Notes from my visit to a dealer in potting equipment, who sells to makers of coils, sensors and power modules. They want a floor-standing machine that meters, mixes and dispenses two-part epoxy, polyurethane or silicone. The operator guides its outlet by hand. They would take 120 a year. Their own fitters service the machines, so wear parts should be common ones.

- **Flow:** each component 1 to 10 g/s, ratios 1:1 to 10:1, within 2 percent.
- **Materials:** up to 8,000 mPa s at full rate, cold. Some reach 20,000 mPa s and may be run slower or warm, at up to 70 °C. Some carry filler that settles. Bubbles scrap the casting.
- **Stock:** 20 L of resin, topped up between shifts; 8 L of hardener, topped up and made ready without stopping work.
- **Work:** trays of 600 x 250 mm, with pieces up to 250 mm high, on the customers' 800 mm benches in front of the machine. The outlet must cover a tray without the tray being moved.
- **Handling:** at most 40 N to move the outlet. People lean on it, so it must bear 200 N at its furthest point.
- **Failure and cleaning:** nothing may run out when power or air fails. Mixed resin sets within minutes, so cleaning must not need dismantling.
- **Room:** 1.2 m wide, 1.45 m deep and 2.0 m high with the outlet parked, loose leads aside. At most 250 kg dry; two people roll it into place.
- **Supplies:** 380 V three-phase with neutral, IEC 60309 five-pin 16 A plug, 3800 W connected at most. Shop air at 0.5 to 0.7 MPa in 8 mm tube.

The dealer will pay 14,000 euros, so it should cost us no more than 9,000 to build.

We are an ordinary machinery builder with machining, sheet-metal and welding shops. Regular suppliers cast, mould, forge, extrude, spin, cut gears, harden, grind and coat.

## Design

**An outlet too heavy to hold**

Thick resin at ratios up to 10:1 needs a driven mixer right at the outlet; a plain static tube blends so little hardener poorly. With motor, two valves and liquid, the outlet then weighs about 95 N with its share of hose (an estimate). Nobody holds that all shift, so a gun on hoses is out. A driven gantry would carry it, but the price leaves no room for two more servo axes when the operator steers anyway.

That leaves an arm. With an elbow at half of a 1 m reach, the second pivot would see (200 + 95) N x 0.5 m = 150 N m, and both hoses would have to cross it. I choose a telescopic boom on one swing pivot. It swings 150 degrees, and the nozzle works from 667 to 992 mm from the post. A 600 x 250 mm tray with its near edge on the inner arc has its far corners at √(917² + 300²) = 965 mm, so it is covered.

The inner tube is 40 x 20 x 2 mm zinc-plated S355 steel, inside a stainless one of 50 x 35 x 3 mm. Two track rollers in its tail, 110 mm apart, carry the overhang. The head hangs 520 mm beyond the front roller, so the tail roller takes 95 x 520 / 110 = 450 N and the front one 545 N, at any extension. Sliding pads at a friction of 0.15 would need 150 N to move. Rollers should need about 10 N, plus hose drag. Brass liners guide sideways only, and a lever clamps the tube.

With 200 N of leaning, the inner tube sees 295 N x 0.52 m = 153 N m where the roller slot and pin holes weaken it. I get about 165 MPa there in bending. 304 yields at 210 MPa, a factor of only 1.3, so this tube is S355, which gives 355 / 165 = 2.15. The twist from the head hanging 56 mm aside comes on top. At the post the moment is about 320 N m with the boom's own weight. A 45 x 3 mm tube has a section modulus of 3,900 mm³, hence 82 MPa. Two bronze bushes 103 mm apart take 320 / 0.103 = 3,100 N each, or 9 MPa on 25 x 14 mm; at the swing stop the upper one bears 38 MPa. The 25 mm spindle in them sees 320,000 / 1,530 = 210 MPa, so it is 42CrMo4 and not 304. The swing stop is sized for 210 N m.

**Pouring height, spills and electricity**

Tanks standing on top of the cabinet would be easy to pipe. But the resin funnel's rim, now at 1.43 m, would rise by 631 mm to 2.06 m, over the height limit and out of reach. So the tanks sink through a deck and stand on trays at knee height. The resin tank is 220 mm across; 20 L fills 546 mm of its 685 mm and leaves room for foam. There are two hardener tanks of 140 mm: one feeds while the other is degassed under vacuum. A 40 W gearmotor with two blades keeps the resin's filler up.

Feed air is 0.2 MPa, with relief at 0.25 MPa. This pushes 9,300 N on the large lid, or 2,300 N on each of four M8 swing bolts. The bolts pull 14 mm outside the wall, so a 6 mm collar takes their moment and the shell below it stays 2 mm.

Resin gets spilt, so a caulked steel bulkhead divides the cabinet. Switchgear stands in front of it behind locked doors, under a sealed worktop. Pumps, air gear and tank outlets lie behind it, reached by a door in each side.

**Metering two liquids that must not meet early**

Piston pumps meter well, but must refill or be doubled with change-over valves. Gear pumps deliver continuously, and the ratio is just a ratio of speeds. Two gears of module 2, 17 teeth and 14 mm width displace 2π x 2² x 17 x 14 = 6 mL a turn. At 110 rpm that is 11 mL/s, about 12 g/s. At 40 bar the shaft needs 4 MPa x 6 mL / 2π = 3.8 N m before friction. A closed-loop stepper with a 5:1 reducer gives 8 N m.

The hoses set the pressure. At 8,000 mPa s and 9.1 mL/s, 3.2 m of 8 mm bore loses 128 x 8 x 3.2 x 9.1e-6 / (π x 0.008⁴) = 2.3 MPa. A 6 mm hose would lose 7.3 MPa. A switch stops the drives at 40 bar, and a bypass opens at 45.

Each liquid has its own needle valve on the mixing block, and the passages stay apart down to the chamber. At 60 bar a 5 mm needle is pushed up with 118 N. The spring shuts it with about 158 N, so loss of air or power shuts off both liquids. Opened by 4 mm the spring gives 183 N, against 235 N from 0.5 MPa on a 25 mm piston. A 100 W motor turns a bought plastic rotor at 3000 rpm. Purge air enters at one end of the block and solvent at the other, each through a check valve, and they rinse the chamber and tube in place.

Nine heated zones cover tanks, pumps, hoses and block: 800 + 2 x 500 + 4 x 80 + 2 x 240 = 2,600 W. Drives and controls take 1,200 W.

**What 120 a year allows**

No piece earns a mould or die. Frame rails are 40 x 40 x 1.5 mm tube, sawn and welded. Covers are laser-cut sheet, left flat or bent with the corner radii that a standard brake gives. Tank shells and collars are rolled and seam-welded, so they are plain cylinders; funnels and dished ends are spun. A cast mixing block would still need every bore drilled, so I mill it from 6061 and anodise it. Valve bodies and nozzle are 303 stainless, which machines freely. Pump gears are hobbed from 16MnCr5, then hardened and ground, and run between hardened, ground 42CrMo4 plates.

Motors, ball valves, sensors, controllers, bearings and seals are catalogue parts, which suits the dealer's fitters. Hoses and most leads to the head share one 62 mm conduit behind the post and over a saddle on the boom. The heated hoses hang in a bow under the deck, which pays out as the boom moves.

Assembly starts with the coated frame and post, then floor, wired bulkhead, pump sets and vacuum pump. Trays and deck follow, and the tanks drop in from above. Then come worktop, boom, bench-tested head and console, and last the hoses, doors and panels.

**Against the brief**

- Flow and ratio: met by displacement, 1 to 12 g/s for each pump. The 2 percent is to be tested, above all at 9 rpm.
- 8,000 mPa s cold: the hose takes 23 of 40 bar; suction, valve and mixer losses are to be tested. 20,000 mPa s should run at up to about 5.5 g/s cold, where the hose alone takes 32 bar and the rest must be shown to need under 8, or faster when warm.
- 70 °C: the zones are meant for 80 °C; warm-up is to be tested. Bare metal that hot beside the guiding hand burns. So the hand holds a plastic handle behind the head's stay, with 4 mm of silicone foam on the stay behind the fingers. The same foam is wound round the mixing tube and both valves, with a gap for their fittings. Handle and foam add about 1.5 N to the head, within its estimate. Missed for the mixing block, the mixer's column, the valves' caps, the fittings, the nozzle and the rest of the plates bolted to the block, which get nearly as hot. Their cover must leave the ports, leak hole, heaters and screws free, and its shape has still to be worked out.
- Filler and bubbles: all three tanks have vacuum, but only the resin is stirred; results are to be tested. Missed for any hardener whose filler settles, which I must ask the dealer about: its tanks then need stirrers too, and weaker heating jackets to keep within 3,800 W. Whether a stirrer fits on the 140 mm lid, where a vacuum port now has the middle, must still be checked. Hard filler will wear gear pumps, which is the price of continuous flow.
- Stock: volume met, 20 L of resin and 8 L in each hardener tank, which fill 546 and 551 of 685 mm. One hardener tank can be shut off while the other feeds, but its lid has no filling port: I must add one, or check that lid, probe and hoses lift clear.
- Tray: met, 965 of 992 mm. Height: met, 290 mm under the nozzle on an 800 mm bench.
- 200 N: a factor of about 2.15 in bending at the roller slot; with the twist of 295 N x 56 mm = 17 N m added, to be worked out and tested. Tipping: met, at worst 295 N x 0.75 m = 221 N m outside the left feet, which 200 kg balances with its centre only 0.11 m inside them. The inner tube's plating may wear under the liners; if tests show it, the tube needs a harder coat.
- 40 N to move: to be tested, because the conduit drags.
- Shut-off: both valves close, 158 N against 118 N, if seal friction stays below the 40 N left, which is to be measured; what drips from the open mixing tube below them is to be tested. Cleaning in place: provided, to be tested with fast resins. Without power or air nothing flushes, and resin sets in the mixer: hand-worked flush valves, a hand-worked air valve for the solvent tank and an air reserve must be added.
- Room: met with the boom pushed fully in, about 1.09 m wide, 1.29 m deep over handle and unions, 1.77 m high.
- Mass: estimated at 200 to 230 kg dry, to be weighed. On a level floor the four castors carry about 58 kg each. On an uneven one, two diagonal castors can get 115 kg each, so they are rated 150 kg and not 100 kg. It is rolled dry.
- Supplies: met, 3,800 W, at most 6.2 A a phase; the plug and the 8 mm air union fit.
- Common wear parts: met for seals, rolling bearings, mixer rotor, ball valves and lid gaskets, which are standard 5 mm EPDM cord; missed for pump gears, needles, their guides and seats, and the boom's bushes and liners, which are ours. For these I ask the dealer whether a kit from our stock will do.
- Cost: not costed; parts and hours must be summed against 9,000 euros before release. The undriven boom, bought units and absence of tooling serve it.

Two more weak spots stay open. The nozzle has no height adjustment, so liquid falls up to 290 mm into a low piece and may trap air: I must ask the dealer whether raising the tray will do. Console and inner reach leave only a corner of the machine's own top, about 95 x 185 mm, and a strip behind the console under the nozzle. I ask him too whether that matters beside the benches. 
Resin poured into the funnel must be lifted to 1.43 m, which can hurt a back. So a loose hose of 25 mm bore and 2.2 m length goes with each machine. Its tapered rubber plug seats in the funnel's outlet above the fill valve, and the tank's vacuum draws the resin up from a pail on the floor. If the pump holds 90 kPa, lifting a resin of 1.6 kg/L takes 23 kPa of it. The other 67 kPa push 8,000 mPa s through 2.5 m of hose and riser at π x 67,000 x 0.025⁴ / (128 x 8 x 2.5) = 3.2e-5 m³/s, so 20 L take about 10 minutes; this is to be tested.

The model that follows has no cover on the mixing block and the hot parts round it, no filling hose, no means to flush in a failure, and no filling ports or stirrers for hardener. I won't release it without that cover, the hose, a proven way to fill the hardener tanks and the means to flush in a failure, nor before the dealer answers on stirrers, nozzle height, the machine's small top and the kit.

design.py (build123d, millimetres) builds the pieces and their assembly, and ends with product, the parts list, where each made piece names the folder of its shop programs. Its other words: bodies: what moves as one, the first standing still; joins: how the copies of a body hold; joints: a tree, each at 0 in the pose drawn; stops: copies that meet at the end of a range; couples: gears, screws, belts and cables; springs: their two ends; cables: drawn only; order: each copy with the way it comes from, and how far; show: about six seconds of the product at work; carries: the load of its use; yearly: how many are made in a year; spec: the ratings, loads, sizes and flows of such a product; drives: what moves each axis; tools: tool points with their payload. Part 1 of 6:

FILE: design.py
"""Two-part resin meter-mix-dispense machine with a hand-guided telescopic swing boom."""

from math import acos, cos, degrees, hypot, pi, radians, sin, tan

from build123d import *


# ---------------------------------------------------------------- standards
PITCH = {3: 0.5, 4: 0.7, 5: 0.8, 6: 1, 8: 1.25, 12: 1.75, 16: 1.5, 20: 1.5, 22: 1, 30: 1.5}
G18, G14, G12, G34, G1 = 9.73, 13.16, 20.96, 26.44, 33.25  # ISO 228 pipe threads G1/8, G1/4, G1/2, G3/4 and G1
PITCH |= {G18: 0.907, G14: 1.337, G12: 1.814, G34: 1.814, G1: 2.309}
CLEAR = {4: 4.5, 5: 5.5, 6: 6.6, 8: 9}
PILOT, SHEET_HOLE = 3.3, 5  # for 4.2 tapping screws
BUTTON_HOLE = 22.4  # IEC 60947-5-1 panel hole
GROMMET_HOLE = 22
LEAD, TAP_DEPTH = 0.5, 9  # lead-in chamfer; blind M4 and M5 threads
CARTRIDGE, CARTRIDGE_HOLE, CARTRIDGE_THREAD, COUPLE_THREAD = (6, 30), (6.1, 32), (8, 10), (6, 9)  # screw-in heaters and thermocouples: diameter and depth

# ---------------------------------------------------------------- frame
TUBE, TUBE_WALL, TUBE_R = 40, 1.5, 3
WIDTH, INSET = 1000, 5
MID_X, LEFT, RIGHT = WIDTH / 2, INSET, WIDTH - INSET
FRONT, BACK = -415, 818
FRAME_Z, FRAME_TOP = 110, 780  # height above the floor
SHELF_Z = 370
LEG_X = (LEFT + TUBE / 2, RIGHT - TUBE / 2)
LEG_Y = (FRONT + TUBE / 2, TUBE / 2, BACK - TUBE / 2)
LEG_Z, LEG_L = (FRAME_Z + FRAME_TOP) / 2, FRAME_TOP - FRAME_Z
LOW_Z, MID_Z, TOP_Z = FRAME_Z + TUBE / 2, SHELF_Z - TUBE / 2, FRAME_TOP - TUBE / 2
CROSS_L, SHORT_L, LONG_L = RIGHT - LEFT - 2 * TUBE, -FRONT - TUBE, BACK - 2 * TUBE
CROSS_HOLES, SHORT_HOLES = (-380, 0, 380), (-120, 120)
FLOOR_RAILS = (LEG_Y[1], 210, 560, LEG_Y[2])
PANEL_SCREWS_Z = (175, 445, 715)
PLATE_SIDE, PLATE_T, CASTOR_AT = 125, 12, 62
FLOOR_T, FLOOR_FRONT, FLOOR_SCREW_Y = 1.2, -389, -382
FLOOR_Z = FRAME_Z + TUBE + FLOOR_T

# ---------------------------------------------------------------- covers
SHEET = 1.5
DECK_Z, HOOD_FRONT, HOOD_SKIRT_Z = 1003, 1, 748
PANEL_T, PANEL_Z = 1, (FRAME_Z + 3, HOOD_SKIRT_Z - 2)
MAINS_AT, PEDAL_PORT, SWITCH_AT = (-335, 480), (-90, 300), (-335, 650)  # y, z on the left panel
UNIONS_AT = [(x, 230) for x in (120, 180, 240)]  # x, z on the rear panel: air supply, and the exhausts of the vacuum pump and the solvent tank
SERVICE_Y, SERVICE_Z, SERVICE_W, SERVICE_H = TUBE + 5, 430, 726, 536  # a door in each side opens the wet bay: hinge, middle, size
SERVICE_GAP, SERVICE_FLANGE, SERVICE_OPEN, LATCH_X = 2, 15, 90, 707
KNUCKLE_D, KNUCKLE_L, KNUCKLES, HINGE_PIN, HINGE_LEAF = 5, 40, 13, 3, 16
TOP_EARTH, TOP_EARTH_D, EARTH_WASHER = (MID_X, -200), 30, (5.3, 10, 0.6)
CORE_T, TOP_FRONT, TOP_R = 18, -420, 22
TABLE_Z = FRAME_TOP + CORE_T + SHEET
DOOR_T, DOOR_DEPTH, DOOR_GAP = 1.2, 24, 3
DOOR_W, DOOR_H = CROSS_L / 2 - DOOR_GAP - 1, LEG_L - 2 * TUBE - 2 * DOOR_GAP
DOOR_PIVOT = (26, 14)  # from the hinge edge and the face
HINGE_X, HINGE_Y = CROSS_L / 2 - DOOR_GAP - DOOR_PIVOT[0], FRONT + DOOR_PIVOT[1]
HANDLE_X, HANDLE_SPAN, LOCK_X, DOOR_OPEN = 335, 96, 385, 130
MULLION, MULLION_L = (15, 30), LEG_L - 2 * TUBE  # the doors shut against it, and their locks catch behind it
CAM_L, CAM_W, CAM_T, CAM_SQUARE, CAM_PLAY = 38, 16, 3, 8, 0.2
LOCK_GRIP, LATCH_GRIP = DOOR_DEPTH + MULLION[0] + CAM_PLAY, PANEL_T + TUBE + CAM_PLAY
SIGN_AT, SIGN_SIZE = (484, 896), 180

# ---------------------------------------------------------------- post and boom
POST_D, POST_WALL, POST_TOP = 45, 3, 1329
POST_X, POST_Y = 70, -POST_D / 2
# Sized for the head's weight and 200 N by hand at full reach: 320 N m of bending, 210 N m on the swing stop
HOUSING_OUT, HOUSING_IN = [(38.8, 12), (POST_D, 181)], [(34.5, 48), (37, 145)]  # (diameter, length); the seats end 36 above the post's weld
HOUSING_L = sum(s[-1] for s in HOUSING_OUT)
HOUSING_Z = POST_TOP - HOUSING_L
GUSSET_T, GUSSET_LAP, GUSSET_REACH, GUSSET_SIDE = 4, 12, 110, 36  # plates round the post lead its torque into rails and leg
GUSSET_Z = [z - TUBE - GUSSET_T for z in (SHELF_Z, FRAME_TOP)]
POST_Z = GUSSET_Z[0] - 6
POST_L = HOUSING_Z + HOUSING_OUT[0][1] - POST_Z
SWING, NOTCH_DEPTH, DOG_W, DOG_R, DOG_ANGLE = (-140, 10), 21, 16, 5.2, 155  # range and stop
BRAKE_DROP, BRAKE_L = 20, 12
SPACER_OUT, SPACER_IN = [(36.8, 41.5), (34.4, 6), (36.8, 41.5)], [(32, 89)]  # the keeper screw enters its groove
PIVOT_BUSH_OUT, PIVOT_BUSH_IN = [(36.96, 14)], [(25, 14)]  # greased; at the stop the upper bears 38 MPa, the lower 12
LOWER_BUSH_Z = HOUSING_Z + HOUSING_IN[0][1]
SPACER_Z = LOWER_BUSH_Z + PIVOT_BUSH_IN[0][1]
PIVOT_BUSH_Z = SPACER_Z + SPACER_IN[0][1]
KEEPER_Z = PIVOT_BUSH_Z - SPACER_IN[0][1] / 2
HUB_OUT, HUB_IN = [(32, 8), (POST_D, 20), (30, 52)], [(25, 80)]  # the widest step is milled down to the stop dog; reamed after welding
HUB_D, HUB_Z = HUB_OUT[-1][0], PIVOT_BUSH_Z + PIVOT_BUSH_IN[0][1]
SPINDLE_D = 24.95  # runs in two bronze bushes
SPINDLE_OUT = [(SPINDLE_D, 3), (23.9, 1.3), (SPINDLE_D, 197)]  # DIN 471 groove
SPINDLE_Z = LOWER_BUSH_Z - SPINDLE_OUT[0][1] - SPINDLE_OUT[1][1]
HUB_PIN = 6
BOOM_Z, BOOM_START, BOOM_END, BOOM_H = 1356, 3, 480, 50
BOOM_W, BOOM_WALL, BOOM_R = 35, 3, 4  # roof and floor are the rollers' tracks
ARM_W, ARM_H, ARM_WALL, ARM_START, ARM_L = 20, 40, 2, 264, 826
SLIDER_BACK, SLIDER_L, SLIDE_PLAY, LINER_L = 4, 26, 0.4, 110  # slider and liners guide sideways only
# Two track rollers in the inner tube carry the overhang, 440 N up and 540 N down at any reach; they roll with about 10 N
ROLLER, ROLLER_RING, ROLLER_PLAY, ROLLER_PIN_L = (10, 30, 15), (18, 14), 0.05, 28  # NATR10: bore, diameter, width
ROLLER_PIN_D, ROLLER_PIN_HOLE = ROLLER[0] + 0.01, ROLLER[0] - 0.03  # an m6 pin, pressed into both walls
ROLLER_Z = (BOOM_H - ROLLER[1]) / 2 - BOOM_WALL - ROLLER_PLAY
ROLLERS, ROLLER_SLOT = [(16, ROLLER_Z), (126, -ROLLER_Z)], (26, 15, 3.2)  # from the tube's tail; length, width, radius
PAD, PAD_T, PAD_R, PAD_PLAY = (20, 36), 4, 3, 0.2  # spreads the lever's force to the tube's corners
SLEEVE = (6.4, 10, ARM_W - ARM_WALL)  # keeps the head's bolts from crushing the tube
REACH = (HUB_D / 2 + SLIDER_BACK - ARM_START, BOOM_END - LINER_L - SLIDER_L - ARM_START)
JOINT_T, JOINT_H, LEVER_X = 5, 46, -27
JOINT_SCREWS = [(x, z) for x in (-96, -54, -12) for z in (-13, 13)]  # from the boom's mouth
SADDLE_X, SADDLE_D, SADDLE_H, SADDLE_FLOOR, SADDLE_GAP, CAP_T = 196, 90, 87, 10, 64, 3
SADDLE_CAP_SCREWS, SADDLE_SCREWS = [(0, -38.5), (0, 38.5)], [(-12, 0), (12, 0)]
FOOT_L, FOOT_W, FOOT_RISE, FOOT_DROP, FOOT_SCREWS = 46, 50, 22, 17, [(-14, -11), (14, -11)]
CONDUIT_D, CONDUIT_HOLE, CONDUIT_AT = 62, 68, (46, 48)

# ---------------------------------------------------------------- head
BRACKET_T, HEAD_PLATE_T, HEAD_PLATE_W, STAY_KNEE = 8, 10, 70, -153
BLOCK_L, BLOCK_BACK, BLOCK_H, BLOCK_Z = 170, 28, 37, 1270
BLOCK_PAD, BOSS_D, BOSS_Y, BOSS_FRONT = 62, 64, -22, -49  # the pad on the head plate, and the round boss in front of it
WING_W, WING_KNEE, WING_TIP, BELLY_X = 38, 69, 18, 32  # a wing under each valve tapers on all four sides to a square tip
BLOCK_R, BLOCK_COVE = 4, 6.5  # outer and inner upright corners
BLOCK_TOP = BLOCK_Z + BLOCK_H
BRACKET_Y = BLOCK_BACK + HEAD_PLATE_T  # its front face, from the mixer's axis
HEAD_X, HEAD_Y = 980, POST_Y - ARM_W / 2 - BRACKET_T - BRACKET_Y
ARM_BOLTS, PLATE_BOLTS = (-125, 125), (-22, 22)
BLOCK_SCREWS = [(x, z) for x in (-22, 22) for z in (9, 28)]
PASSAGE_D, CROSS_D, RETURN_D, PASSAGE_Z, OUTLET_X, FEED_D, SHAFT_HOLE = 5, 8, 6, 21, 9.5, 5, 8.3
CROSS_DEPTH = BLOCK_L / 2 - OUTLET_X - 1
PORT_DEPTH, FLUSH_PORT, GUIDE_T = 12, 9, 5
CHAMBER_D, CHAMBER_H, CHAMBER_THREAD = 28.5, 15, (30, 12)
RECESS, SEAT_RING = (28, 3.1), (9, 1.2)  # diameter and depth
MIXER_SEAL, LEAK_ROOM, LEAK_HOLE = (12, 4), (18, 10), (5, 30)  # the seal lies flush in the chamber's roof, on a shoulder; what passes it runs out in front
SEAL_PRESS = 0.1
COLUMN_SCREWS = [(x, y) for x in (-15.5, 15.5) for y in (-15.5, 15.5)]
COLUMN_OUT, COLUMN_IN = [(27.96, 3), (54, 8), (33.9, 135)], [(22, 7), (18, 131), (22, 8)]  # the upper bearing floats 0.5 each way
COLUMN_Z = BLOCK_TOP - COLUMN_OUT[0][1]
COLUMN_TOP = COLUMN_Z + sum(s[-1] for s in COLUMN_OUT)
MIXER_SHAFT_OUT, ROTOR_THREAD = [(8.005, 36), (12, 131.5), (8.005, 27.5)], (5, 10)  # k5 for two 608 bearings
MIXER_SHAFT_Z = COLUMN_Z + COLUMN_IN[0][1] - MIXER_SHAFT_OUT[0][1]
MIXER_FLAT = (0.5, 12)  # depth and length
MOUNT_SIDE, MOUNT_H, MOUNT_SOCKET, MOUNT_NECK, MOUNT_ROOM = 57, 58, (34, 15), 19, 40
MOTOR_PILOT, MOTOR_SQUARE = 38.1, 47.14  # NEMA 23 face
MOUNT_Z = COLUMN_TOP - MOUNT_SOCKET[1]
MOUNT_WINDOWS, MOUNT_SET_Z, GUIDE_SCREWS = (29, 45), 7.5, [(-21, 22), (-21, 36)]
MIX_TUBE_OUT = [(24, 100), (24, 39, 21), (39, 52), (27.6, 3), (30, 7), (28, 3.5)]
MIX_TUBE_IN = [(20, 10), (18.5, 158.5), (18.5, 24, 8), (24, 10)]
MIX_TUBE_Z = BLOCK_Z - sum(s[-1] for s in MIX_TUBE_OUT[:3])
NOZZLE_OUT, NOZZLE_IN, NOZZLE_FLATS = [(24, 5.5), (20, 1.5), (17.6, 3), (20, 6)], [(5, 16)], 22  # thread and flats
NOZZLE_WASHER = (20.2, 24, NOZZLE_OUT[1][1])  # DIN 7603
NOZZLE_Z = MIX_TUBE_Z - NOZZLE_OUT[0][1] - NOZZLE_WASHER[2]
VALVE_X, VALVE_Y, VALVE_SIDE, VALVE_R, BODY_H, CYLINDER_H, VALVE_CAP_T = 50, -22, 35, 3, 38, 68, 10
WING_FRONT, WING_BACK = VALVE_Y - WING_W / 2, VALVE_Y + WING_W / 2
BLANK_SCREWS, BLANK_DEPTH = [(x, PASSAGE_Z) for x in (-VALVE_X, VALVE_X)], 8  # they keep resin out of two spare fixing holes
VALVE_SINK, WING_HEATER_Z, WING_COUPLE_Z = (8, 22), 12, 29  # counterbores from below; heater and thermocouple from behind
FITTING_LEAN = 25  # inlet elbow and check valve pass each other
VALVE_SCREWS = [(x, y) for x in (-13, 13) for y in (-13, 13)]
VALVE_ROOM, SEAT_D, SEAT_Z, INLET_Z, ROD_SEAL = 10, 4, 8, 19, (12, 5)
SEAT_MOUTH, SEAT_ANGLE, NEEDLE_TIP, NEEDLE_D = 4.6, 60, 2, 4.97  # the ground cone is lapped into its seat
SEAT_SLOPE = 2 * tan(radians(SEAT_ANGLE / 2))
SEAT_CONE = (SEAT_MOUTH - SEAT_D) / SEAT_SLOPE
NEEDLE_GUIDE_OUT, NEEDLE_GUIDE_IN = [(11.97, 3.5), (10, 3), (11.97, 3.5)], [(5, 10)]  # between the two seals; it centres the cylinder on the body
GUIDE_SEAT, WEEP_SLOT, WEEP_D = (ROD_SEAL[0], ROD_SEAL[1] + NEEDLE_GUIDE_IN[0][1] / 2 + 0.1), (4, 1.5), 2  # leakage runs out between body and cylinder
INLET_THREAD, INLET_DEPTH = 11, 15
BORE, BORE_DEPTH, ROD_HOLE, CAP_RING, AIR_PORTS, STROKE = 25, 45, 5.5, (29, 1.2), (27, 56), 4
ENTRY_D, ENTRY_DEPTH, ENTRY_R = 26, 15, 10  # the piston's ring passes the upper port unsqueezed, and a round run-out leads it into the bore
NEEDLE_OUT = [(NEEDLE_TIP, NEEDLE_D, (NEEDLE_D - NEEDLE_TIP) / SEAT_SLOPE), (NEEDLE_D, 60), (2.9, 1.5), (4, 5.5)]
PISTON_OUT, PISTON_IN = [(24.8, 3.5), (21.6, 2.65), (24.8, 3.5), (16, 6)], [(4, 15.65)]
CYLINDER_Z = BLOCK_TOP + BODY_H
VALVE_CAP_Z = CYLINDER_Z + CYLINDER_H
NEEDLE_Z = BLOCK_TOP + SEAT_Z - (SEAT_MOUTH - NEEDLE_TIP) / SEAT_SLOPE  # the cone lies in its seat
PISTON_Z = NEEDLE_Z + NEEDLE_OUT[0][2] + NEEDLE_OUT[1][1]
SPRING_Z = PISTON_Z + sum(s[-1] for s in PISTON_OUT[:3])
# 6.2 N/mm: 158 N shut, against 118 N of 60 bar on the needle; 183 N open, against 235 N of air
SPRING_D, SPRING_WIRE, SPRING_COILS, SPRING_FREE, SPRING_L = 22, 2.3, 6, 53.5, VALVE_CAP_Z - SPRING_Z
# A sight filter stands on each side, for purge air (left) and solvent (right): a glass tube between two square caps, round a bronze element
FLUSH_X, FLUSH_Y, FLUSH_Z, FLUSH_SIDE, FLUSH_R = 166, -22, 1225, 28, 3
FILTER_FOOT_H, FILTER_SIGHT, FILTER_CAP_H = 24, 88, 26
FILTER_CAP_Z = FILTER_FOOT_H + FILTER_SIGHT
FLUSH_H = FILTER_CAP_Z + FILTER_CAP_H
SIGHT_TUBE, SIGHT_GASKET, SIGHT_SEAT = (18, 22, 94), (18, 22, 2), (22.4, 4.6)  # the tie rods squeeze each gasket by a fifth
SIGHT_Z = FILTER_FOOT_H + (FILTER_SIGHT - SIGHT_TUBE[2]) / 2
TIE_RODS, TIE_ROD_L, TIE_ROD_OUT = [(x, y) for x in (-10.5, 10.5) for y in (-10.5, 10.5)], 125, 4
FILTER_PORT, FILTER_INLET, FILTER_WAY, FILTER_WAY_X, FILTER_MOUNT = (6, 9), (5, 5.5), 2.5, 7, (4, 7.1)  # diameters and depths
FLUSH_CLIP_Z, FLUSH_CLIP_H, FLUSH_CLIP_W, FLUSH_CLIP_X, SENSOR_SCREWS = 46, 18, 36, 24, (-5.5, 5.5)
CLIP_SCREW_AT, CLIP_THREAD = (TIE_RODS[0][0], -FLUSH_CLIP_W / 2, FLUSH_CLIP_H / 2), FLUSH_CLIP_W / 2 + TIE_RODS[0][1]  # the screw bears on a tie rod
FLUSH_MOUNT_Z, FLUSH_SCREWS, FLUSH_BAR = FLUSH_Z + FLUSH_H - FILTER_CAP_H / 2, (-5, 5), (20, 25)
FLUSH_SPACER_L = BRACKET_Y - FLUSH_Y - FLUSH_SIDE / 2
DRIVER_X, DRIVER_Z, DRIVER_SCREWS = -106, 1446, (-55, 55)
# The hand guides the head by a plastic handle behind the stay; foam covers the stay behind the fingers, the valves and the mixing tube
GRIP_Z, GRIP_SPAN, GRIP_W, GRIP_H, GRIP_LEG, GRIP_BAR, GRIP_WEB = -180, 120, 24, 54, 20, 18, 17.5  # its screws end 0.5 short of the head plate
GRIP_SCREWS = [(s * GRIP_SPAN / 2, 0) for s in (-1, 1)]
FOAM, STAY_COVER, VALVE_COVER = 4, (98, 50), (33, 20)  # thickness; length and width; height, and gap for the fittings
TUBE_COVER_IN = [*MIX_TUBE_OUT[:2], (MIX_TUBE_OUT[2][0], 50)]
TUBE_COVER_OUT = [(*[d + 2 * FOAM for d in s[:-1]], s[-1]) for s in TUBE_COVER_IN]

# ---------------------------------------------------------------- tanks
STANDBY_AT, HARDENER_AT, RESIN_AT, FILLER_AT = (427, 248), (804, 248), (804, 645), (146, 428)
TANKS = (STANDBY_AT, HARDENER_AT, RESIN_AT)
SMALL_D, LARGE_D, SHELL_T, SEAM = 140, 220, 2, 0.2  # 25 L of resin, and twice 10 L of hardener: one is degassed while the other feeds
TANK_D = (SMALL_D, SMALL_D, LARGE_D)
TRAY_T, TRAY_W, TRAY_H, TRAY_SCREW = 2, 236, 35, 80
TANK_Z, BOTTOM_T, STUD_R, OUTLET_D = SHELF_Z + TRAY_T, 8, 50, 15
TANK_COUPLE, TANK_COUPLE_HOLE = (-46, 0), 30  # the thermocouple's place in each tank's floor, and its hole in the tray
TANK_EARTH, TANK_EARTH_HOLE = (23, -40), 26  # likewise for the earth stud of the two right-hand tanks
JACKET_Z, JACKET_H, JACKET_T, JACKET_BOX = 395, 250, 6, (56, 24, 40)  # heater jackets and their terminal boxes
LID_TOP, LID_T, RIM_T, RIM_W = 1073, 8, 8, 14
GASKET_CORD, GROOVE_W, GROOVE_DEPTH = 5, 7.5, 4  # squeezed by a fifth when the lid lies on the rim
LID_Z = LID_TOP - LID_T
RIM_Z = LID_Z - RIM_T
COLLAR_T, COLLAR_H = 6, 66  # the collar bears the clevises' moment at 0.25 MPa
SHELL_L = RIM_Z - COLLAR_H - TANK_Z - BOTTOM_T
CLAMP_ANGLES, CLAMP_OUT, CLAMP_Z, CLAMP_DOWN = (45, 135, 225, 315), 14, 1035, 112.7
CLEVIS_L, CLEVIS_W, CLEVIS_H, CLEVIS_GAP, CLEVIS_WEB, CLEVIS_R = 23, 20, 16, 9.6, 3, 3.2
SMALL_PORTS = {"vent": (-46, 20), "vacuum": (0, 4), "relief": (-4, -42), "air": (42, -18), "level": (34, 30)}
LARGE_PORTS = {"relief": (-70, -40), "level": (-84, 20), "air": (30, 78), "bleed": (-30, 78)}
FILL_PORT, SUCTION_PORT = (80, -15), (0, -80)
SUCTION_VALVE_H, SUCTION_TURN, SUCTION_HOSE, SUCTION_AT, SUCTION_HOLE = 62, -35, 28, (966, 432), 36
LID_EARTH = (0, 96)
STIR_SEAL, STIR_WASHER, STIR_BEARING = (15, 30, 7), (22, 31.9, 2), (12, 32, 10)  # the washer backs the seal, clear of the 6201's inner ring
STIR_HOUSING_OUT, STIR_HOUSING_IN = [(43.8, 78), (49, 4)], [(24, 4), STIR_SEAL[1:], (32, 48), (33.7, 1.3), (32, 3), (34, 18.7)]  # DIN 472 groove
STIR_HOUSING_Z = LID_TOP - STIR_HOUSING_OUT[0][1]
STIR_SPACER_OUT, STIR_SPACER_IN = [(31.8, 26)], [(27, 26)]
STIR_D, STIR_JOURNAL, STIR_FLAT = 15, 11.98, (1, 18)
PADDLE_Z, PADDLE_L, PADDLE_SOCKET = 400, 565, (15.1, 25)  # the paddles' rod is welded into the shaft's socket
STIR_Z = PADDLE_Z + PADDLE_L - PADDLE_SOCKET[1]
STIR_SHAFT_OUT = [(20, 32), (STIR_D, 34), (STIR_D, 14, 2), (STIR_JOURNAL, 46), (11.5, 1.1), (STIR_JOURNAL, 44.9)]  # flat and DIN 471 groove pass clear of the lip, and the cone leads it on
STIR_L = sum(s[-1] for s in STIR_SHAFT_OUT)
GUARD, GUARD_HOLES = (50, 55, 66), (17, 41)  # sleeve round the coupling, with two key holes
BLADE_Z, BLADE_W, BLADE_T, BLADE_MID, BLADE_WING, BLADE_BEND = (425, 720), 40, 3, 60, 42, 25
PILLAR_D, PILLAR_L, PILLAR_CIRCLE, GEARBOX_H = 14, 67, 94, 77
PILLAR_HOLE, PILLAR_OUT, PILLAR_THREAD = 8, [(7.95, LID_T), (PILLAR_D, PILLAR_L)], (5, 15)  # the spigot is seal-welded under the lid
FUNNEL_T = 1
FUNNEL = [(16, 0), (79, 43), (79, 88), (85, 88)]  # inside radius and height
SMALL_FUNNEL = [(10, 0), (56, 40), (56, 62)]
RISER_OUT, RISER_IN = [(G1, 18), (30, 4), (35, 192)], [(25, 214)]
SMALL_RISER_OUT, SMALL_RISER_IN = [(G12, 12), (18.2, 3), (22, 59)], [(14, 74)]
FILL_VALVE_H, HALF_VALVE_H = 75, 60
FILLER_BASE = [(0, 0), (20, 0), (62, 11), (62, 38)]  # inside radius and depth
FILLER_TOP = DECK_Z + FILLER_BASE[-1][1] + SHEET
NECK_OUT, NECK_IN = [(21.2, 2), (30, 20)], [(14, 3), (19.5, 5), (G12, 14)]  # inside
NECK_Z = FILLER_TOP - sum(s[-1] for s in NECK_OUT[:-1])
# The solvent tank hangs under the small funnel, which opens into its air space. It holds 5 L, and is under pressure only during a flush
SOLVENT_D, SOLVENT_L = 2 * (FILLER_BASE[-1][0] + SHEET), 340
HANGER_D, HANGER_T, HANGER_R, HANGER_ANGLES = 186, 3, 79, (0, 120, 240)
SIDE_PORTS, SIDE_HOLE, SIDE_SOCKET_L = [(300, 26), (180, 26), (60, 60)], 12, 16  # air, relief, level: angle, and depth under the deck
KNOB_AT = (258, 32)
DECK_HOLES = [(260, 241), (600, 134), (642, 115), (608, 85), (650, 368), (965, 235), (955, 385), (660, 700), (640, 620), (830, 788)]
DECK_GLANDS, DECK_GROMMETS = DECK_HOLES[1:3], DECK_HOLES[:1] + DECK_HOLES[3:]
DECK_GLAND_D, DECK_GLAND_H = 12, 24

# ---------------------------------------------------------------- pumps
MODULE, TEETH, GEAR_W, BACKLASH, END_PLAY = 2, 17, 14, 0.1, 0.04  # 6 mL a turn
CENTRES, GEAR_D = MODULE * TEETH, MODULE * (TEETH + 2)
PUMP_W, PUMP_L, FRONT_T, CENTRE_T, REAR_T = 70, 104, 28, GEAR_W + END_PLAY, 22
GEAR_ROOM, PUMP_WAY = GEAR_D + 0.06, 13
AXLES = [(0, 0), (0, CENTRES)]
PUMP_MOUNTS = [(x, CENTRES / 2 + y) for x in (-26, 26) for y in (-42, 42)]
PUMP_SCREWS = [(x, y) for x in (-27, 27) for y in (0, CENTRES)]
PUMP_DOWELS = [(0, CENTRES / 2 + y) for y in (-44, 44)]
PUMP_PORTS, PUMP_PORT_D = [(x, CENTRES / 2) for x in (-18, 18)], 11.8
PUMP_HEATER, PUMP_COUPLE = [(PUMP_W / 2, CENTRES / 2 + y, REAR_T / 2) for y in (31, -31)]  # in the port plate's upper edge
BUSH, PUMP_SEAL, JOURNAL, GEAR_SEAT = (12, 14, 15), (12, 22, 7), 11.97, 12.02  # each gear is pressed on its shaft, and holds it endwise
BUSH_SEAT, SUMP = BUSH[2] + 0.5, (12.5, 19)  # the longest bush stays below the face
RELIEF_LAND, RELIEF, RELIEF_DEPTH = 5.6, (11, 6, 2.2), 1.5  # grooves free what two pairs of teeth shut in; the land is one base pitch x cos 20
RELIEFS = [(s * (RELIEF_LAND + RELIEF[0]) / 2, CENTRES / 2) for s in (-1, 1)]
DRAIN_WAY = Vector(14, -CENTRES / 2, 24).normalized()
DRAIN = (3, 27, Vector(-14, CENTRES / 2) - DRAIN_WAY * 2, DRAIN_WAY)  # leads leakage from behind the seal to the inlet
SUMP_WAY = Vector(13.5, -13, -16).normalized()
SUMP_DRAIN = (3, 28, Vector(*PUMP_PORTS[0], REAR_T) - SUMP_WAY * 2, SUMP_WAY)  # and from behind the driving shaft, so that it has no end thrust
KEY_W, KEY_L, KEY_SEAT, KEY_TOP = 4, 12, 3.5, 7.8  # DIN 6885 key 4 x 4
GLAND_OUT, GLAND_IN, GLAND_CIRCLE = [(21.9, 3), (44, 14)], [(13, 17)], 33
SEAL_DEPTH = PUMP_SEAL[2] + GLAND_OUT[0][1]
JOURNAL_L = BUSH[2] - 0.3
AXLE_Z = -FRONT_T - CENTRE_T - JOURNAL_L
IDLER_SHAFT_OUT = [(JOURNAL, JOURNAL_L), (GEAR_SEAT, GEAR_W), (JOURNAL, JOURNAL_L)]
DRIVE_SHAFT_OUT, PUMP_FLAT = [*IDLER_SHAFT_OUT[:2], (JOURNAL, 107)], (1, 24)
KEY_Z = JOURNAL_L + GEAR_W / 2
CRADLE_T, CRADLE_SPAN, CRADLE_RISE, CRADLE_OVER, CRADLE_Y = 4, 128, 70, 45, (-45, 75)
REDUCER_PILOT, REDUCER_SQUARE = 73, 69.6  # NEMA 34 face
CRADLE_FEET = [(y, z) for y in (-33, 63) for z in (34, 94)]
PUMPS_AT = [(520, 628), (520, 110)]
VACUUM_AT, VACUUM_FEET = (200, 400), [(x, y) for x in (-70, 70) for y in (-62, 62)]

# ---------------------------------------------------------------- controls
# The electrical plate is a bulkhead, caulked all round: locked switchgear in front of it, liquids and air behind it
BOARD_T, BOARD_W, BOARD_Y, BOARD_Z = 1.5, CROSS_L - 1, TUBE, (FLOOR_Z + 0.5, FRAME_TOP - 2)
RAILS_AT, RAIL_L, RAIL_SCREWS = [(590, 665), (590, 465), (670, 235)], 540, (-260, 260)
MANIFOLD_AT, REGULATOR_AT, AIR_SCREWS, EARTH_AT = (205, 655), (130, 470), (-62, 62), (305, 610)
BOARD_PORTS, BOARD_PORT_D = [(205, 565), (360, 565), (520, 565), (680, 565), (840, 565), (450, 295), (690, 302), (810, 302)], 50
CONSOLE_AT, CONSOLE_W, CONSOLE_D, CONSOLE_H, CONSOLE_R = (862, -241), 320, 338, 108, 30
CONSOLE_KNEE, SLOPE, CONSOLE_FOOT = 34, 14.5, 3
SCREEN_Y, SCREEN_CUT = -110, (222, 168)  # down the slope from the knee
BUTTON_X, BUTTON_Y = 139, (-66, -118)
CONTROLLER, CONTROLLER_CUT, CONTROLLER_DEPTH, CONTROLLER_WINDOW = (48, 8), 45.3, 60, (36, (-4, 19))  # IEC 61554: a 48 x 48 bezel over a 45 x 45 cut-out
CONTROLLER_PITCH, CONTROLLER_ROWS = 52, ((131, 5), (75, 4))  # y and number
CONTROLLERS = [(CONTROLLER_PITCH * (k - 2), y) for y, number in CONTROLLER_ROWS for k in range(number)]
LAMP_AT, LAMP_OUT, LAMP_BRACKET, LAMP_BRACKET_T = (104, 104), 28, (44, 50, 40), 2  # x and z on the back wall
BASE_T, LEDGE_W, LEDGE_T, LEDGE_L, LEDGE_HOLE = 2, 22, 4, 200, -3
LEDGE_Y = CONSOLE_D / 2 - SHEET - LEDGE_W / 2
BASE_SCREWS = (-80, 80)
CONSOLE_GLANDS = [(-40, 26), (30, 26)]  # x and z in the back wall
CONSOLE_Z = TABLE_Z + CONSOLE_FOOT
CONSOLE_LEADS = [(CONSOLE_AT[0] + x, CONSOLE_Z + z) for x, z in CONSOLE_GLANDS]

UP, DOWN, EAST, WEST, NORTH, SOUTH = (0, 0, 1), (0, 0, -1), (1, 0, 0), (-1, 0, 0), (0, 1, 0), (0, -1, 0)
ON_BASE = (Align.CENTER, Align.CENTER, Align.MIN)
CUT = Mode.SUBTRACT


# ================================================================ features
def rod(d, length, at=(0, 0, 0), way=UP, mode=Mode.ADD):
    with Locations(Plane(at, z_dir=way)):
        Cylinder(d / 2, length, align=ON_BASE, mode=mode)


def bore(d, depth, at=(0, 0, 0), way=UP):
    rod(d, depth, at, way, CUT)


def holes(d, depth, points, z=0, way=UP):
    for x, y in points:
        bore(d, depth, (x, y, z), way)


def core_of(d):
    return round(d - PITCH[d], 1) if d - PITCH[d] < 13 else round(2 * (d - PITCH[d])) / 2


def tapped(d, depth, at, way):
    """A blind thread, with its core drilled three pitches deeper."""
    bore(d, depth, at, way)
    bore(core_of(d), depth + 3 * PITCH[d], at, way)


def drill_point(d, depth, at, way):
    """The cone of a drill that ends in a crossing hole."""
    with Locations(Plane(at, z_dir=way).offset(depth)):
        Cone(d / 2, 0, 0.3 * d, align=ON_BASE, mode=CUT)


def heater_seat(at, way):
    tapped(*CARTRIDGE_THREAD, at, way)
    bore(*CARTRIDGE_HOLE, at, way)


def block(x, y, z, r=0, mode=Mode.ADD):
    """A block between pairs of coordinates; a single number is a centred width. r rounds its upright edges."""
    x, y, z = (v if isinstance(v, tuple) else (-v / 2, v / 2) for v in (x, y, z))
    with BuildSketch(Plane((sum(x) / 2, sum(y) / 2, z[0]), x_dir=EAST)) as plan:
        RectangleRounded(x[1] - x[0], y[1] - y[0], r) if r else Rectangle(x[1] - x[0], y[1] - y[0])
    extrude(plan.sketch, z[1] - z[0], mode=mode)


def hexagon(flats, length, at=(0, 0, 0), way=UP, mode=Mode.ADD):
    with BuildSketch(Plane(at, z_dir=way)) as plan:
        RegularPolygon(flats / 2, 6, major_radius=False)
    extrude(plan.sketch, length, mode=mode)


def on_circle(r, angles):
    return [(r * cos(radians(a)), r * sin(radians(a))) for a in angles]


def length_of(steps):
    return sum(s[-1] for s in steps)


def contour(steps, lead):
    """(diameter, z) along turned steps, with a lead-in at each cylindrical end; lead is negative in a bore."""
    points, z = [], 0
    for step in steps:
        points += [p for p in ((step[0], z), (step[-2], z + step[-1])) if p not in points[-1:]]
        z += step[-1]
    if lead and len(steps[0]) == 2:
        points[:1] = [(steps[0][0] - 2 * lead, 0), (steps[0][0], abs(lead))]
    if lead and len(steps[-1]) == 2:
        points[-1:] = [(steps[-1][0], z - abs(lead)), (steps[-1][0] - 2 * lead, z)]
    return points


def half_section(outside, inside=None, lead=LEAD, mouth=0):
    outer = contour(outside, lead)
    inner = contour(inside, -mouth) if inside else [(0, 0), (0, outer[-1][1])]
    with BuildSketch(Plane.XZ) as half:
        Polygon(*[(d / 2, z) for d, z in outer + inner[::-1]], align=None)
    return half.sketch


def bent_section(plane, path, t, r=None):
    """Sheet of thickness t that lies to the left of the path, with the inside radius r at each corner."""
    r, path = r or t, [Vector(p) for p in path]
    ways = [(b - a).normalized() for a, b in zip(path, path[1:])]
    lefts = [Vector(-w.Y, w.X) for w in ways]
    other = [p + (a + b) * (t / (1 + a.dot(b))) for p, a, b in zip(path, lefts[:1] + lefts, lefts + lefts[-1:])]
    with BuildSketch(plane) as section:
        Polygon(*[(p.X, p.Y) for p in path + other[::-1]], align=None)
        for k in range(1, len(path) - 1):
            inner, outer = (other[k], path[k]) if ways[k - 1].cross(ways[k]).Z > 0 else (path[k], other[k])
            fillet(section.vertices().sort_by_distance(outer)[0], r + t)
            fillet(section.vertices().sort_by_distance(inner)[0], r)
    return section.sketch


def box_section(w, h, wall, x=0, r=TUBE_R):
    with BuildSketch(Plane.YZ.offset(x)) as section:
        RectangleRounded(w, h, r)
        RectangleRounded(w - 2 * wall, h - 2 * wall, r - wall, mode=CUT)
    return section.sketch


def turned(outside, inside=None, lead=LEAD, mouth=0):
    with BuildPart() as p:
        revolve(half_section(outside, inside, lead, mouth), Axis.Z)
    return p.part


def ring(inner, outer, height):
    with BuildPart() as p:
        with BuildSketch():
            Circle(outer / 2)
            Circle(inner / 2, mode=CUT)
        extrude(amount=height)
    return p.part


def rolled(outer, t, height, angle):
    with BuildPart() as p:
        revolve(half_section([(outer, height)], [(outer - 2 * t, height)], 0), Axis.Z, angle)
    return p.part


# ================================================================ frame
# Length, and holes (x, y, diameter, way in) of each frame tube; they also vent the welded hollows
FRAME_TUBES = {
    "Leg": (LEG_L, [(z - LEG_Z, 0, PILOT, DOWN) for z in PANEL_SCREWS_Z]),
    "Rear leg": (LEG_L, [(z - LEG_Z, 0, PILOT, DOWN) for z in PANEL_SCREWS_Z] + [(z - LEG_Z, 0, PILOT, SOUTH) for z in PANEL_SCREWS_Z]),
    "Cross rail": (CROSS_L, [(x, 0, PILOT, DOWN) for x in CROSS_HOLES]),
    "Door rail": (CROSS_L, [(x, FLOOR_SCREW_Y - LEG_Y[0], PILOT, DOWN) for x in CROSS_HOLES[::2]] + [(x, HINGE_Y - LEG_Y[0], 8, DOWN) for x in (-HINGE_X, HINGE_X)]),
    "Short rail": (SHORT_L, [(x, 0, d, way) for x in SHORT_HOLES for d, way in ((SHEET_HOLE, DOWN), (12, UP))]),
    "Long rail": (LONG_L, [(at[1] + y - BACK / 2, 0, PILOT, DOWN) for at in TANKS[1:] for y in (-TRAY_SCREW, TRAY_SCREW)]),
}


def tube_holes(name):
    return [(d, Vector(x, y, 0) - Vector(way) * TUBE / 2, way) for x, y, d, way in FRAME_TUBES[name][1]]


def frame_tube(name):
    with BuildPart() as p:
        extrude(box_section(TUBE, TUBE, TUBE_WALL), FRAME_TUBES[name][0] / 2, both=True)
        for d, at, way in tube_holes(name):
            bore(d, 2 * TUBE_WALL, at, way)
    return p.part


def make_leg():
    return frame_tube("Leg")


def make_rear_leg():
    return frame_tube("Rear leg")


def make_cross_rail():
    return frame_tube("Cross rail")


def make_door_rail():
    return frame_tube("Door rail")


def make_short_rail():
    return frame_tube("Short rail")


def make_long_rail():
    return frame_tube("Long rail")


def make_mullion():
    with BuildPart() as p:
        extrude(box_section(*MULLION, TUBE_WALL), MULLION_L / 2, both=True)
        bore(PILOT, MULLION[0], way=NORTH)  # vent
    return p.part


CORNER_HOLES = [(0, 0), (CASTOR_AT, CASTOR_AT)]


def make_corner_plate():
    near, far = -TUBE / 2, PLATE_SIDE - TUBE / 2
    with BuildPart() as p:
        with BuildSketch() as plan:
            Polygon((near, near), (far, near), (far, CASTOR_AT), (CASTOR_AT, far), (near, far), align=None)
            fillet(plan.vertices(), 4)
        extrude(amount=PLATE_T)
        holes(12, PLATE_T, CORNER_HOLES)
    return p.part


FLOOR_SCREWS = [(MID_X + x, y) for y in FLOOR_RAILS for x in CROSS_HOLES] + [(MID_X + x, FLOOR_SCREW_Y) for x in CROSS_HOLES[::2]]
FLOOR_NUTS = [(x - z, y + v) for x, y in PUMPS_AT for v, z in CRADLE_FEET] + [(VACUUM_AT[0] + x, VACUUM_AT[1] + y) for x, y in VACUUM_FEET]


def make_floor():
    with BuildPart() as p:
        block((LEFT + TUBE + 4, RIGHT - TUBE - 4), (FLOOR_FRONT, BACK - 6), (0, FLOOR_T), 3)
        block((MID_X - MULLION[1] / 2 - 5, MID_X + MULLION[1] / 2 + 5), (FRONT, FRONT + TUBE + 3), (0, FLOOR_T), 3, CUT)
        holes(SHEET_HOLE, FLOOR_T, FLOOR_SCREWS)
        holes(8.7, FLOOR_T, FLOOR_NUTS)  # M6 clinch nuts
    return p.part


def make_tank_tray():
    with BuildPart() as p:
        extrude(bent_section(Plane.YZ.offset(LEFT + 3), [(-TRAY_W / 2, TRAY_H), (-TRAY_W / 2, 0), (TRAY_W / 2, 0), (TRAY_W / 2, TRAY_H)], TRAY_T), RIGHT - LEFT - 6, dir=EAST)
        holes(SHEET_HOLE, TRAY_T, [(x, y) for x in LEG_X for y in (-TRAY_SCREW, TRAY_SCREW)])
        for x, _ in TANKS[:2]:
            bore(40, TRAY_T, (x, 0, 0))
            bore(TANK_COUPLE_HOLE, TRAY_T, (x + TANK_COUPLE[0], TANK_COUPLE[1], 0))
            holes(10, TRAY_T, [(x + u, v) for u, v in on_circle(STUD_R, (0, 120, 240))])
        bore(TANK_EARTH_HOLE, TRAY_T, (RESIN_AT[0] + TANK_EARTH[0], TANK_EARTH[1], 0))
    return p.part


# ================================================================ covers
def make_hood():
    rear = BACK + SHEET
    with BuildPart() as p:
        extrude(bent_section(Plane.YZ.offset(LEFT), [(rear, HOOD_SKIRT_Z - DECK_Z), (rear, 0), (HOOD_FRONT, 0), (HOOD_FRONT, FRAME_TOP - DECK_Z)], SHEET), RIGHT - LEFT, dir=EAST)
        with BuildSketch():
            for at, d in (*zip(TANKS, (d + 3 for d in TANK_D)), (CONDUIT_AT, CONDUIT_HOLE), (SUCTION_AT, SUCTION_HOLE), (FILLER_AT, SOLVENT_D + 3), (KNOB_AT, BUTTON_HOLE)):
                with Locations(at):
                    Circle(d / 2)
            with Locations(*DECK_GROMMETS):
                Circle(GROMMET_HOLE / 2)
            with Locations(*DECK_GLANDS):
                Circle(DECK_GLAND_D / 2 + 0.2)
        extrude(amount=-SHEET, mode=CUT)
        for x, z in CONSOLE_LEADS:
            bore(GROMMET_HOLE, SHEET, (x, HOOD_FRONT, z - DECK_Z), NORTH)
        for x in CROSS_HOLES:
            bore(SHEET_HOLE, SHEET, (MID_X + x, BACK, TOP_Z - DECK_Z), NORTH)
    return p.part


HOOD_SCREWS_Y = [BACK / 2 + hole[0] for hole in FRAME_TUBES["Long rail"][1]]


def make_hood_end():
    with BuildPart() as p:
        block((HOOD_FRONT, BACK + SHEET), (HOOD_SKIRT_Z - DECK_Z, 0), (0, SHEET), 2 * SHEET)
        holes(SHEET_HOLE, SHEET, [(y, TOP_Z - DECK_Z) for y in HOOD_SCREWS_Y])
    return p.part


def vents(*centres):
    with BuildSketch() as slots:
        with Locations(*centres), GridLocations(75, 16, 2, 5):
            SlotOverall(60, 6)
    return slots.sketch


def side_panel(ports):
    opening = (SERVICE_Y - SERVICE_GAP / 2, SERVICE_Y + SERVICE_W + 1.5 * SERVICE_GAP), tuple(SERVICE_Z + s * (SERVICE_H / 2 + SERVICE_GAP) for s in (-1, 1))
    with BuildPart() as p:
        block((FRONT + 4, BACK - 4), PANEL_Z, (0, PANEL_T), 3)
        block(*opening, (0, PANEL_T), 2, CUT)
        holes(SHEET_HOLE, PANEL_T, [(y, z) for y in LEG_Y for z in PANEL_SCREWS_Z])
        holes(BUTTON_HOLE, PANEL_T, ports)
        extrude(vents((-230, 260), (-230, 560)), PANEL_T, mode=CUT)
    return p.part


def make_left_panel():
    return side_panel([MAINS_AT, PEDAL_PORT, SWITCH_AT])


def make_right_panel():
    return side_panel([])


def make_rear_panel():
    with BuildPart() as p:
        block((LEFT + 4, RIGHT - 4), PANEL_Z, (0, PANEL_T), 3)
        holes(SHEET_HOLE, PANEL_T, [(x, z) for x in LEG_X for z in PANEL_SCREWS_Z])
        holes(BUTTON_HOLE, PANEL_T, UNIONS_AT)
    return p.part


def make_service_door():
    edge = SERVICE_H / 2
    with BuildPart() as p:
        extrude(bent_section(Plane.YZ.offset(SERVICE_GAP / 2), [(edge, -SERVICE_FLANGE), (edge, 0), (-edge, 0), (-edge, -SERVICE_FLANGE)], PANEL_T), SERVICE_W, dir=EAST)
        extrude(vents(*[(SERVICE_W / 2, y) for y in (-180, 180)]), -PANEL_T, mode=CUT)
        bore(BUTTON_HOLE, PANEL_T, (LATCH_X, 0, 0), DOWN)
    return p.part


def make_door():
    """A shallow tray round its pivot axis, face toward -y."""
    x0, y0, bend = -DOOR_PIVOT[0], -DOOR_PIVOT[1], 2 * DOOR_T
    x1, y1, z = x0 + DOOR_W, y0 + DOOR_DEPTH, DOOR_H / 2
    with BuildPart() as p:
        extrude(bent_section(Plane.XY, [(x0, y1), (x0, y0), (x1, y0), (x1, y1)], DOOR_T), z - bend, both=True)
        extrude(bent_section(Plane.YZ.offset(x0 + bend), [(y1, z), (y0, z), (y0, -z), (y1, -z)], DOOR_T), DOOR_W - 2 * bend, dir=EAST)
        bore(CLEAR[8], DOOR_H, (0, 0, -z))
        bore(BUTTON_HOLE, DOOR_T, (LOCK_X, y0, 0), NORTH)
        for h in (-HANDLE_SPAN / 2, HANDLE_SPAN / 2):
            bore(CLEAR[4], DOOR_T, (HANDLE_X, y0, h), NORTH)
    return p.part


def post_notch(width):
    with BuildSketch() as notch:
        with Locations((POST_X, POST_Y)):
            Circle(width / 2)
            Rectangle(width, POST_D, align=(Align.CENTER, Align.MIN))
    return notch.sketch


def make_worktop():
    drop, bend, relief = FRAME_TOP - TABLE_Z, 2 * SHEET, SHEET
    start = TOP_R + relief
    with BuildPart() as p:
        extrude(bent_section(Plane.XZ, [(WIDTH, drop), (WIDTH, 0), (0, 0), (0, drop)], SHEET), -TOP_FRONT - start, dir=SOUTH)
        extrude(bent_section(Plane.YZ.offset(start), [(TOP_FRONT + 2 * start, 0), (TOP_FRONT, 0), (TOP_FRONT, drop)], SHEET), WIDTH - 2 * start, dir=EAST)
        with BuildSketch(Plane((MID_X, TOP_FRONT, 0), x_dir=EAST)) as corners:  # round corners, with a relief beside each flange
            x, root = -MID_X, bend + 1
            Polygon((x, 0), (x + TOP_R, 0), (x + TOP_R, root), (x + start, root), (x + start, start), (x + root, start), (x + root, TOP_R), (x, TOP_R), align=None)
            fillet(corners.vertices().sort_by_distance((x, 0, 0))[0], TOP_R - 0.1)
            mirror(about=Plane.YZ)
        extrude(amount=SHEET, dir=DOWN)
        extrude(post_notch(POST_D + 2), -SHEET, mode=CUT)
    return p.part


def make_worktop_corner():
    return rolled(2 * TOP_R, SHEET, CORE_T, 90)


def make_worktop_seal():  # keeps spills from the switchgear below
    with BuildPart() as p:
        extrude(post_notch(POST_D + 2), -SHEET)
        split(bisect_by=Plane.XZ)
        block((LEFT, RIGHT), (0, HOOD_FRONT), (-3 * SHEET, 0))
        bore(POST_D + 0.02, 3 * SHEET, (POST_X, POST_Y, 0), DOWN)
    return p.part


CORE_SCREWS = [(x, y - SHORT_L / 2) for x in LEG_X for y in SHORT_HOLES]


def make_worktop_core():
    with BuildPart() as p:
        block((4, WIDTH - 4), (TOP_FRONT + 4, -1), (0, CORE_T), TOP_R - 4)
        extrude(post_notch(POST_D + 10), CORE_T, mode=CUT)
        holes(3, CORE_T, CORE_SCREWS)
        holes(TOP_EARTH_D, CORE_T, [TOP_EARTH])
    return p.part


BOARD_SCREWS = [(MID_X + x, z) for x in CROSS_HOLES for z in (MID_Z, TOP_Z)]
BOARD_PILOTS = [(x + u, z) for x, z in RAILS_AT for u in RAIL_SCREWS] + [(x + u, z) for x, z in (MANIFOLD_AT, REGULATOR_AT) for u in AIR_SCREWS]


def make_electrical_plate():
    with BuildPart() as p:
        block((MID_X - BOARD_W / 2, MID_X + BOARD_W / 2), BOARD_Z, (0, BOARD_T), 4)
        holes(SHEET_HOLE, BOARD_T, BOARD_SCREWS)
        holes(PILOT, BOARD_T, BOARD_PILOTS)
        holes(BOARD_PORT_D, BOARD_T, BOARD_PORTS)
        bore(5, BOARD_T, (*EARTH_AT, 0))
    return p.part


# ================================================================ post and boom
def make_post():
    return ring(POST_D - 2 * POST_WALL, POST_D, POST_L)

def make_post_gusset():
    leg_x, leg_y, back = LEFT + TUBE - POST_X, -POST_Y, TUBE - POST_Y - 8
    with BuildPart() as p:
        with BuildSketch() as plan:
            Polygon((leg_x - GUSSET_LAP, leg_y), (leg_x - GUSSET_LAP, leg_y - GUSSET_REACH), (0, leg_y - GUSSET_REACH), (GUSSET_SIDE, -leg_y), (GUSSET_SIDE, back), (leg_x, back), (leg_x, leg_y), align=None)
            fillet(plan.vertices().sort_by_distance((leg_x, leg_y, 0))[1:], TUBE_R)
        extrude(amount=GUSSET_T)
        bore(POST_D + 0.4, GUSSET_T)
    return p.part


def notch_outline():
    """The room that the hub's stop dog sweeps, at the back of the post."""
    first, last = (DOG_ANGLE + a for a in SWING)
    ends = [(Vector(r, side * DOG_W / 2).rotate(Axis.Z, a)) for r, side, a in ((8, -1, first), (POST_D, -1, first), (POST_D, 0, (first + last) / 2), (POST_D, 1, last), (8, 1, last))]
    return [(v.X, v.Y) for v in ends]


def make_pivot_housing():
    with BuildPart() as p:
        revolve(half_section(HOUSING_OUT, HOUSING_IN, mouth=LEAD), Axis.Z)
        with BuildSketch(Plane.XY.offset(HOUSING_L)):
            Polygon(*notch_outline(), align=None)
        extrude(amount=NOTCH_DEPTH, dir=DOWN, mode=CUT)
        bore(8, POST_D, (0, 0, HOUSING_L - BRAKE_DROP), SOUTH)
        bore(4, POST_D, (0, 0, KEEPER_Z - HOUSING_Z), NORTH)
    return p.part


def make_pivot_spacer():
    return turned(SPACER_OUT, SPACER_IN)


def make_pivot_bush():
    return turned(PIVOT_BUSH_OUT, PIVOT_BUSH_IN, mouth=LEAD)


def make_spindle():
    with BuildPart() as p:
        revolve(half_section(SPINDLE_OUT), Axis.Z)
        bore(HUB_PIN, HUB_D, (-HUB_D / 2, 0, BOOM_Z - SPINDLE_Z), EAST)
    return p.part


def make_boom_hub():
    with BuildPart() as p:
        revolve(half_section(HUB_OUT, HUB_IN), Axis.Z)
        with BuildSketch(Plane.XY.offset(HUB_OUT[0][1])) as waste:
            Circle(POST_D)
            Circle(HUB_OUT[0][0] / 2, mode=CUT)
            Rectangle(2 * POST_D, DOG_W, DOG_ANGLE, (Align.MIN, Align.CENTER), CUT)
            fillet([v for v in waste.vertices() if hypot(v.X, v.Y) < POST_D / 2 and v.X < 0], DOG_R)
        extrude(amount=HUB_OUT[1][1], mode=CUT)
        bore(HUB_PIN, HUB_D, (-HUB_D / 2, 0, BOOM_Z - HUB_Z), EAST)
    return p.part


BOOM_HOLES = [(BOOM_END + x, z, CLEAR[4]) for x, z in JOINT_SCREWS] + [(BOOM_END + LEVER_X, 0, CLEAR[6])]


def make_boom():
    with BuildPart() as p:
        extrude(box_section(BOOM_W, BOOM_H, BOOM_WALL, BOOM_START, BOOM_R), BOOM_END - BOOM_START)
        Cylinder(HUB_D / 2, BOOM_H, mode=CUT)  # coped to the hub
        for x, z, d in BOOM_HOLES:
            bore(d, BOOM_W, (x, -BOOM_W / 2, z), NORTH)
    return p.part


ARM_HOLES = [(HEAD_X - POST_X - ARM_START + x, CLEAR[6]) for x in ARM_BOLTS + PLATE_BOLTS]
SLEEVE_HOLE = SLEEVE[1] + 0.2
FLUSH_BOLTS = [(x, FLUSH_MOUNT_Z + z - BOOM_Z) for x in (-FLUSH_X, FLUSH_X) for z in FLUSH_SCREWS]
KEY_HOLES = [(HEAD_X - POST_X - ARM_START + x, z) for x, z in FLUSH_BOLTS]  # room for these screws' heads and key


def make_inner_boom():
    with BuildPart() as p:
        extrude(box_section(ARM_W, ARM_H, ARM_WALL), ARM_L)
        for x, d in ARM_HOLES:
            bore(d, ARM_W, (x, -ARM_W / 2, 0), NORTH)
            bore(SLEEVE_HOLE, ARM_WALL, (x, ARM_W / 2, 0), SOUTH)
        for x, z in KEY_HOLES:
            bore(8, ARM_W, (x, -ARM_W / 2, z), NORTH)
        for x, z in ROLLERS:
            bore(ROLLER_PIN_HOLE, ARM_W, (x, -ARM_W / 2, z), NORTH)
            with BuildSketch(), Locations((x, 0)):
                RectangleRounded(*ROLLER_SLOT)
            extrude(amount=ARM_H / 2, dir=UP if z > 0 else DOWN, mode=CUT)
    return p.part


LINER_H, LINER_T, LINER_CHAMFER = BOOM_H - 2 * BOOM_WALL - SLIDE_PLAY, (BOOM_W - ARM_W - SLIDE_PLAY) / 2 - BOOM_WALL, 1
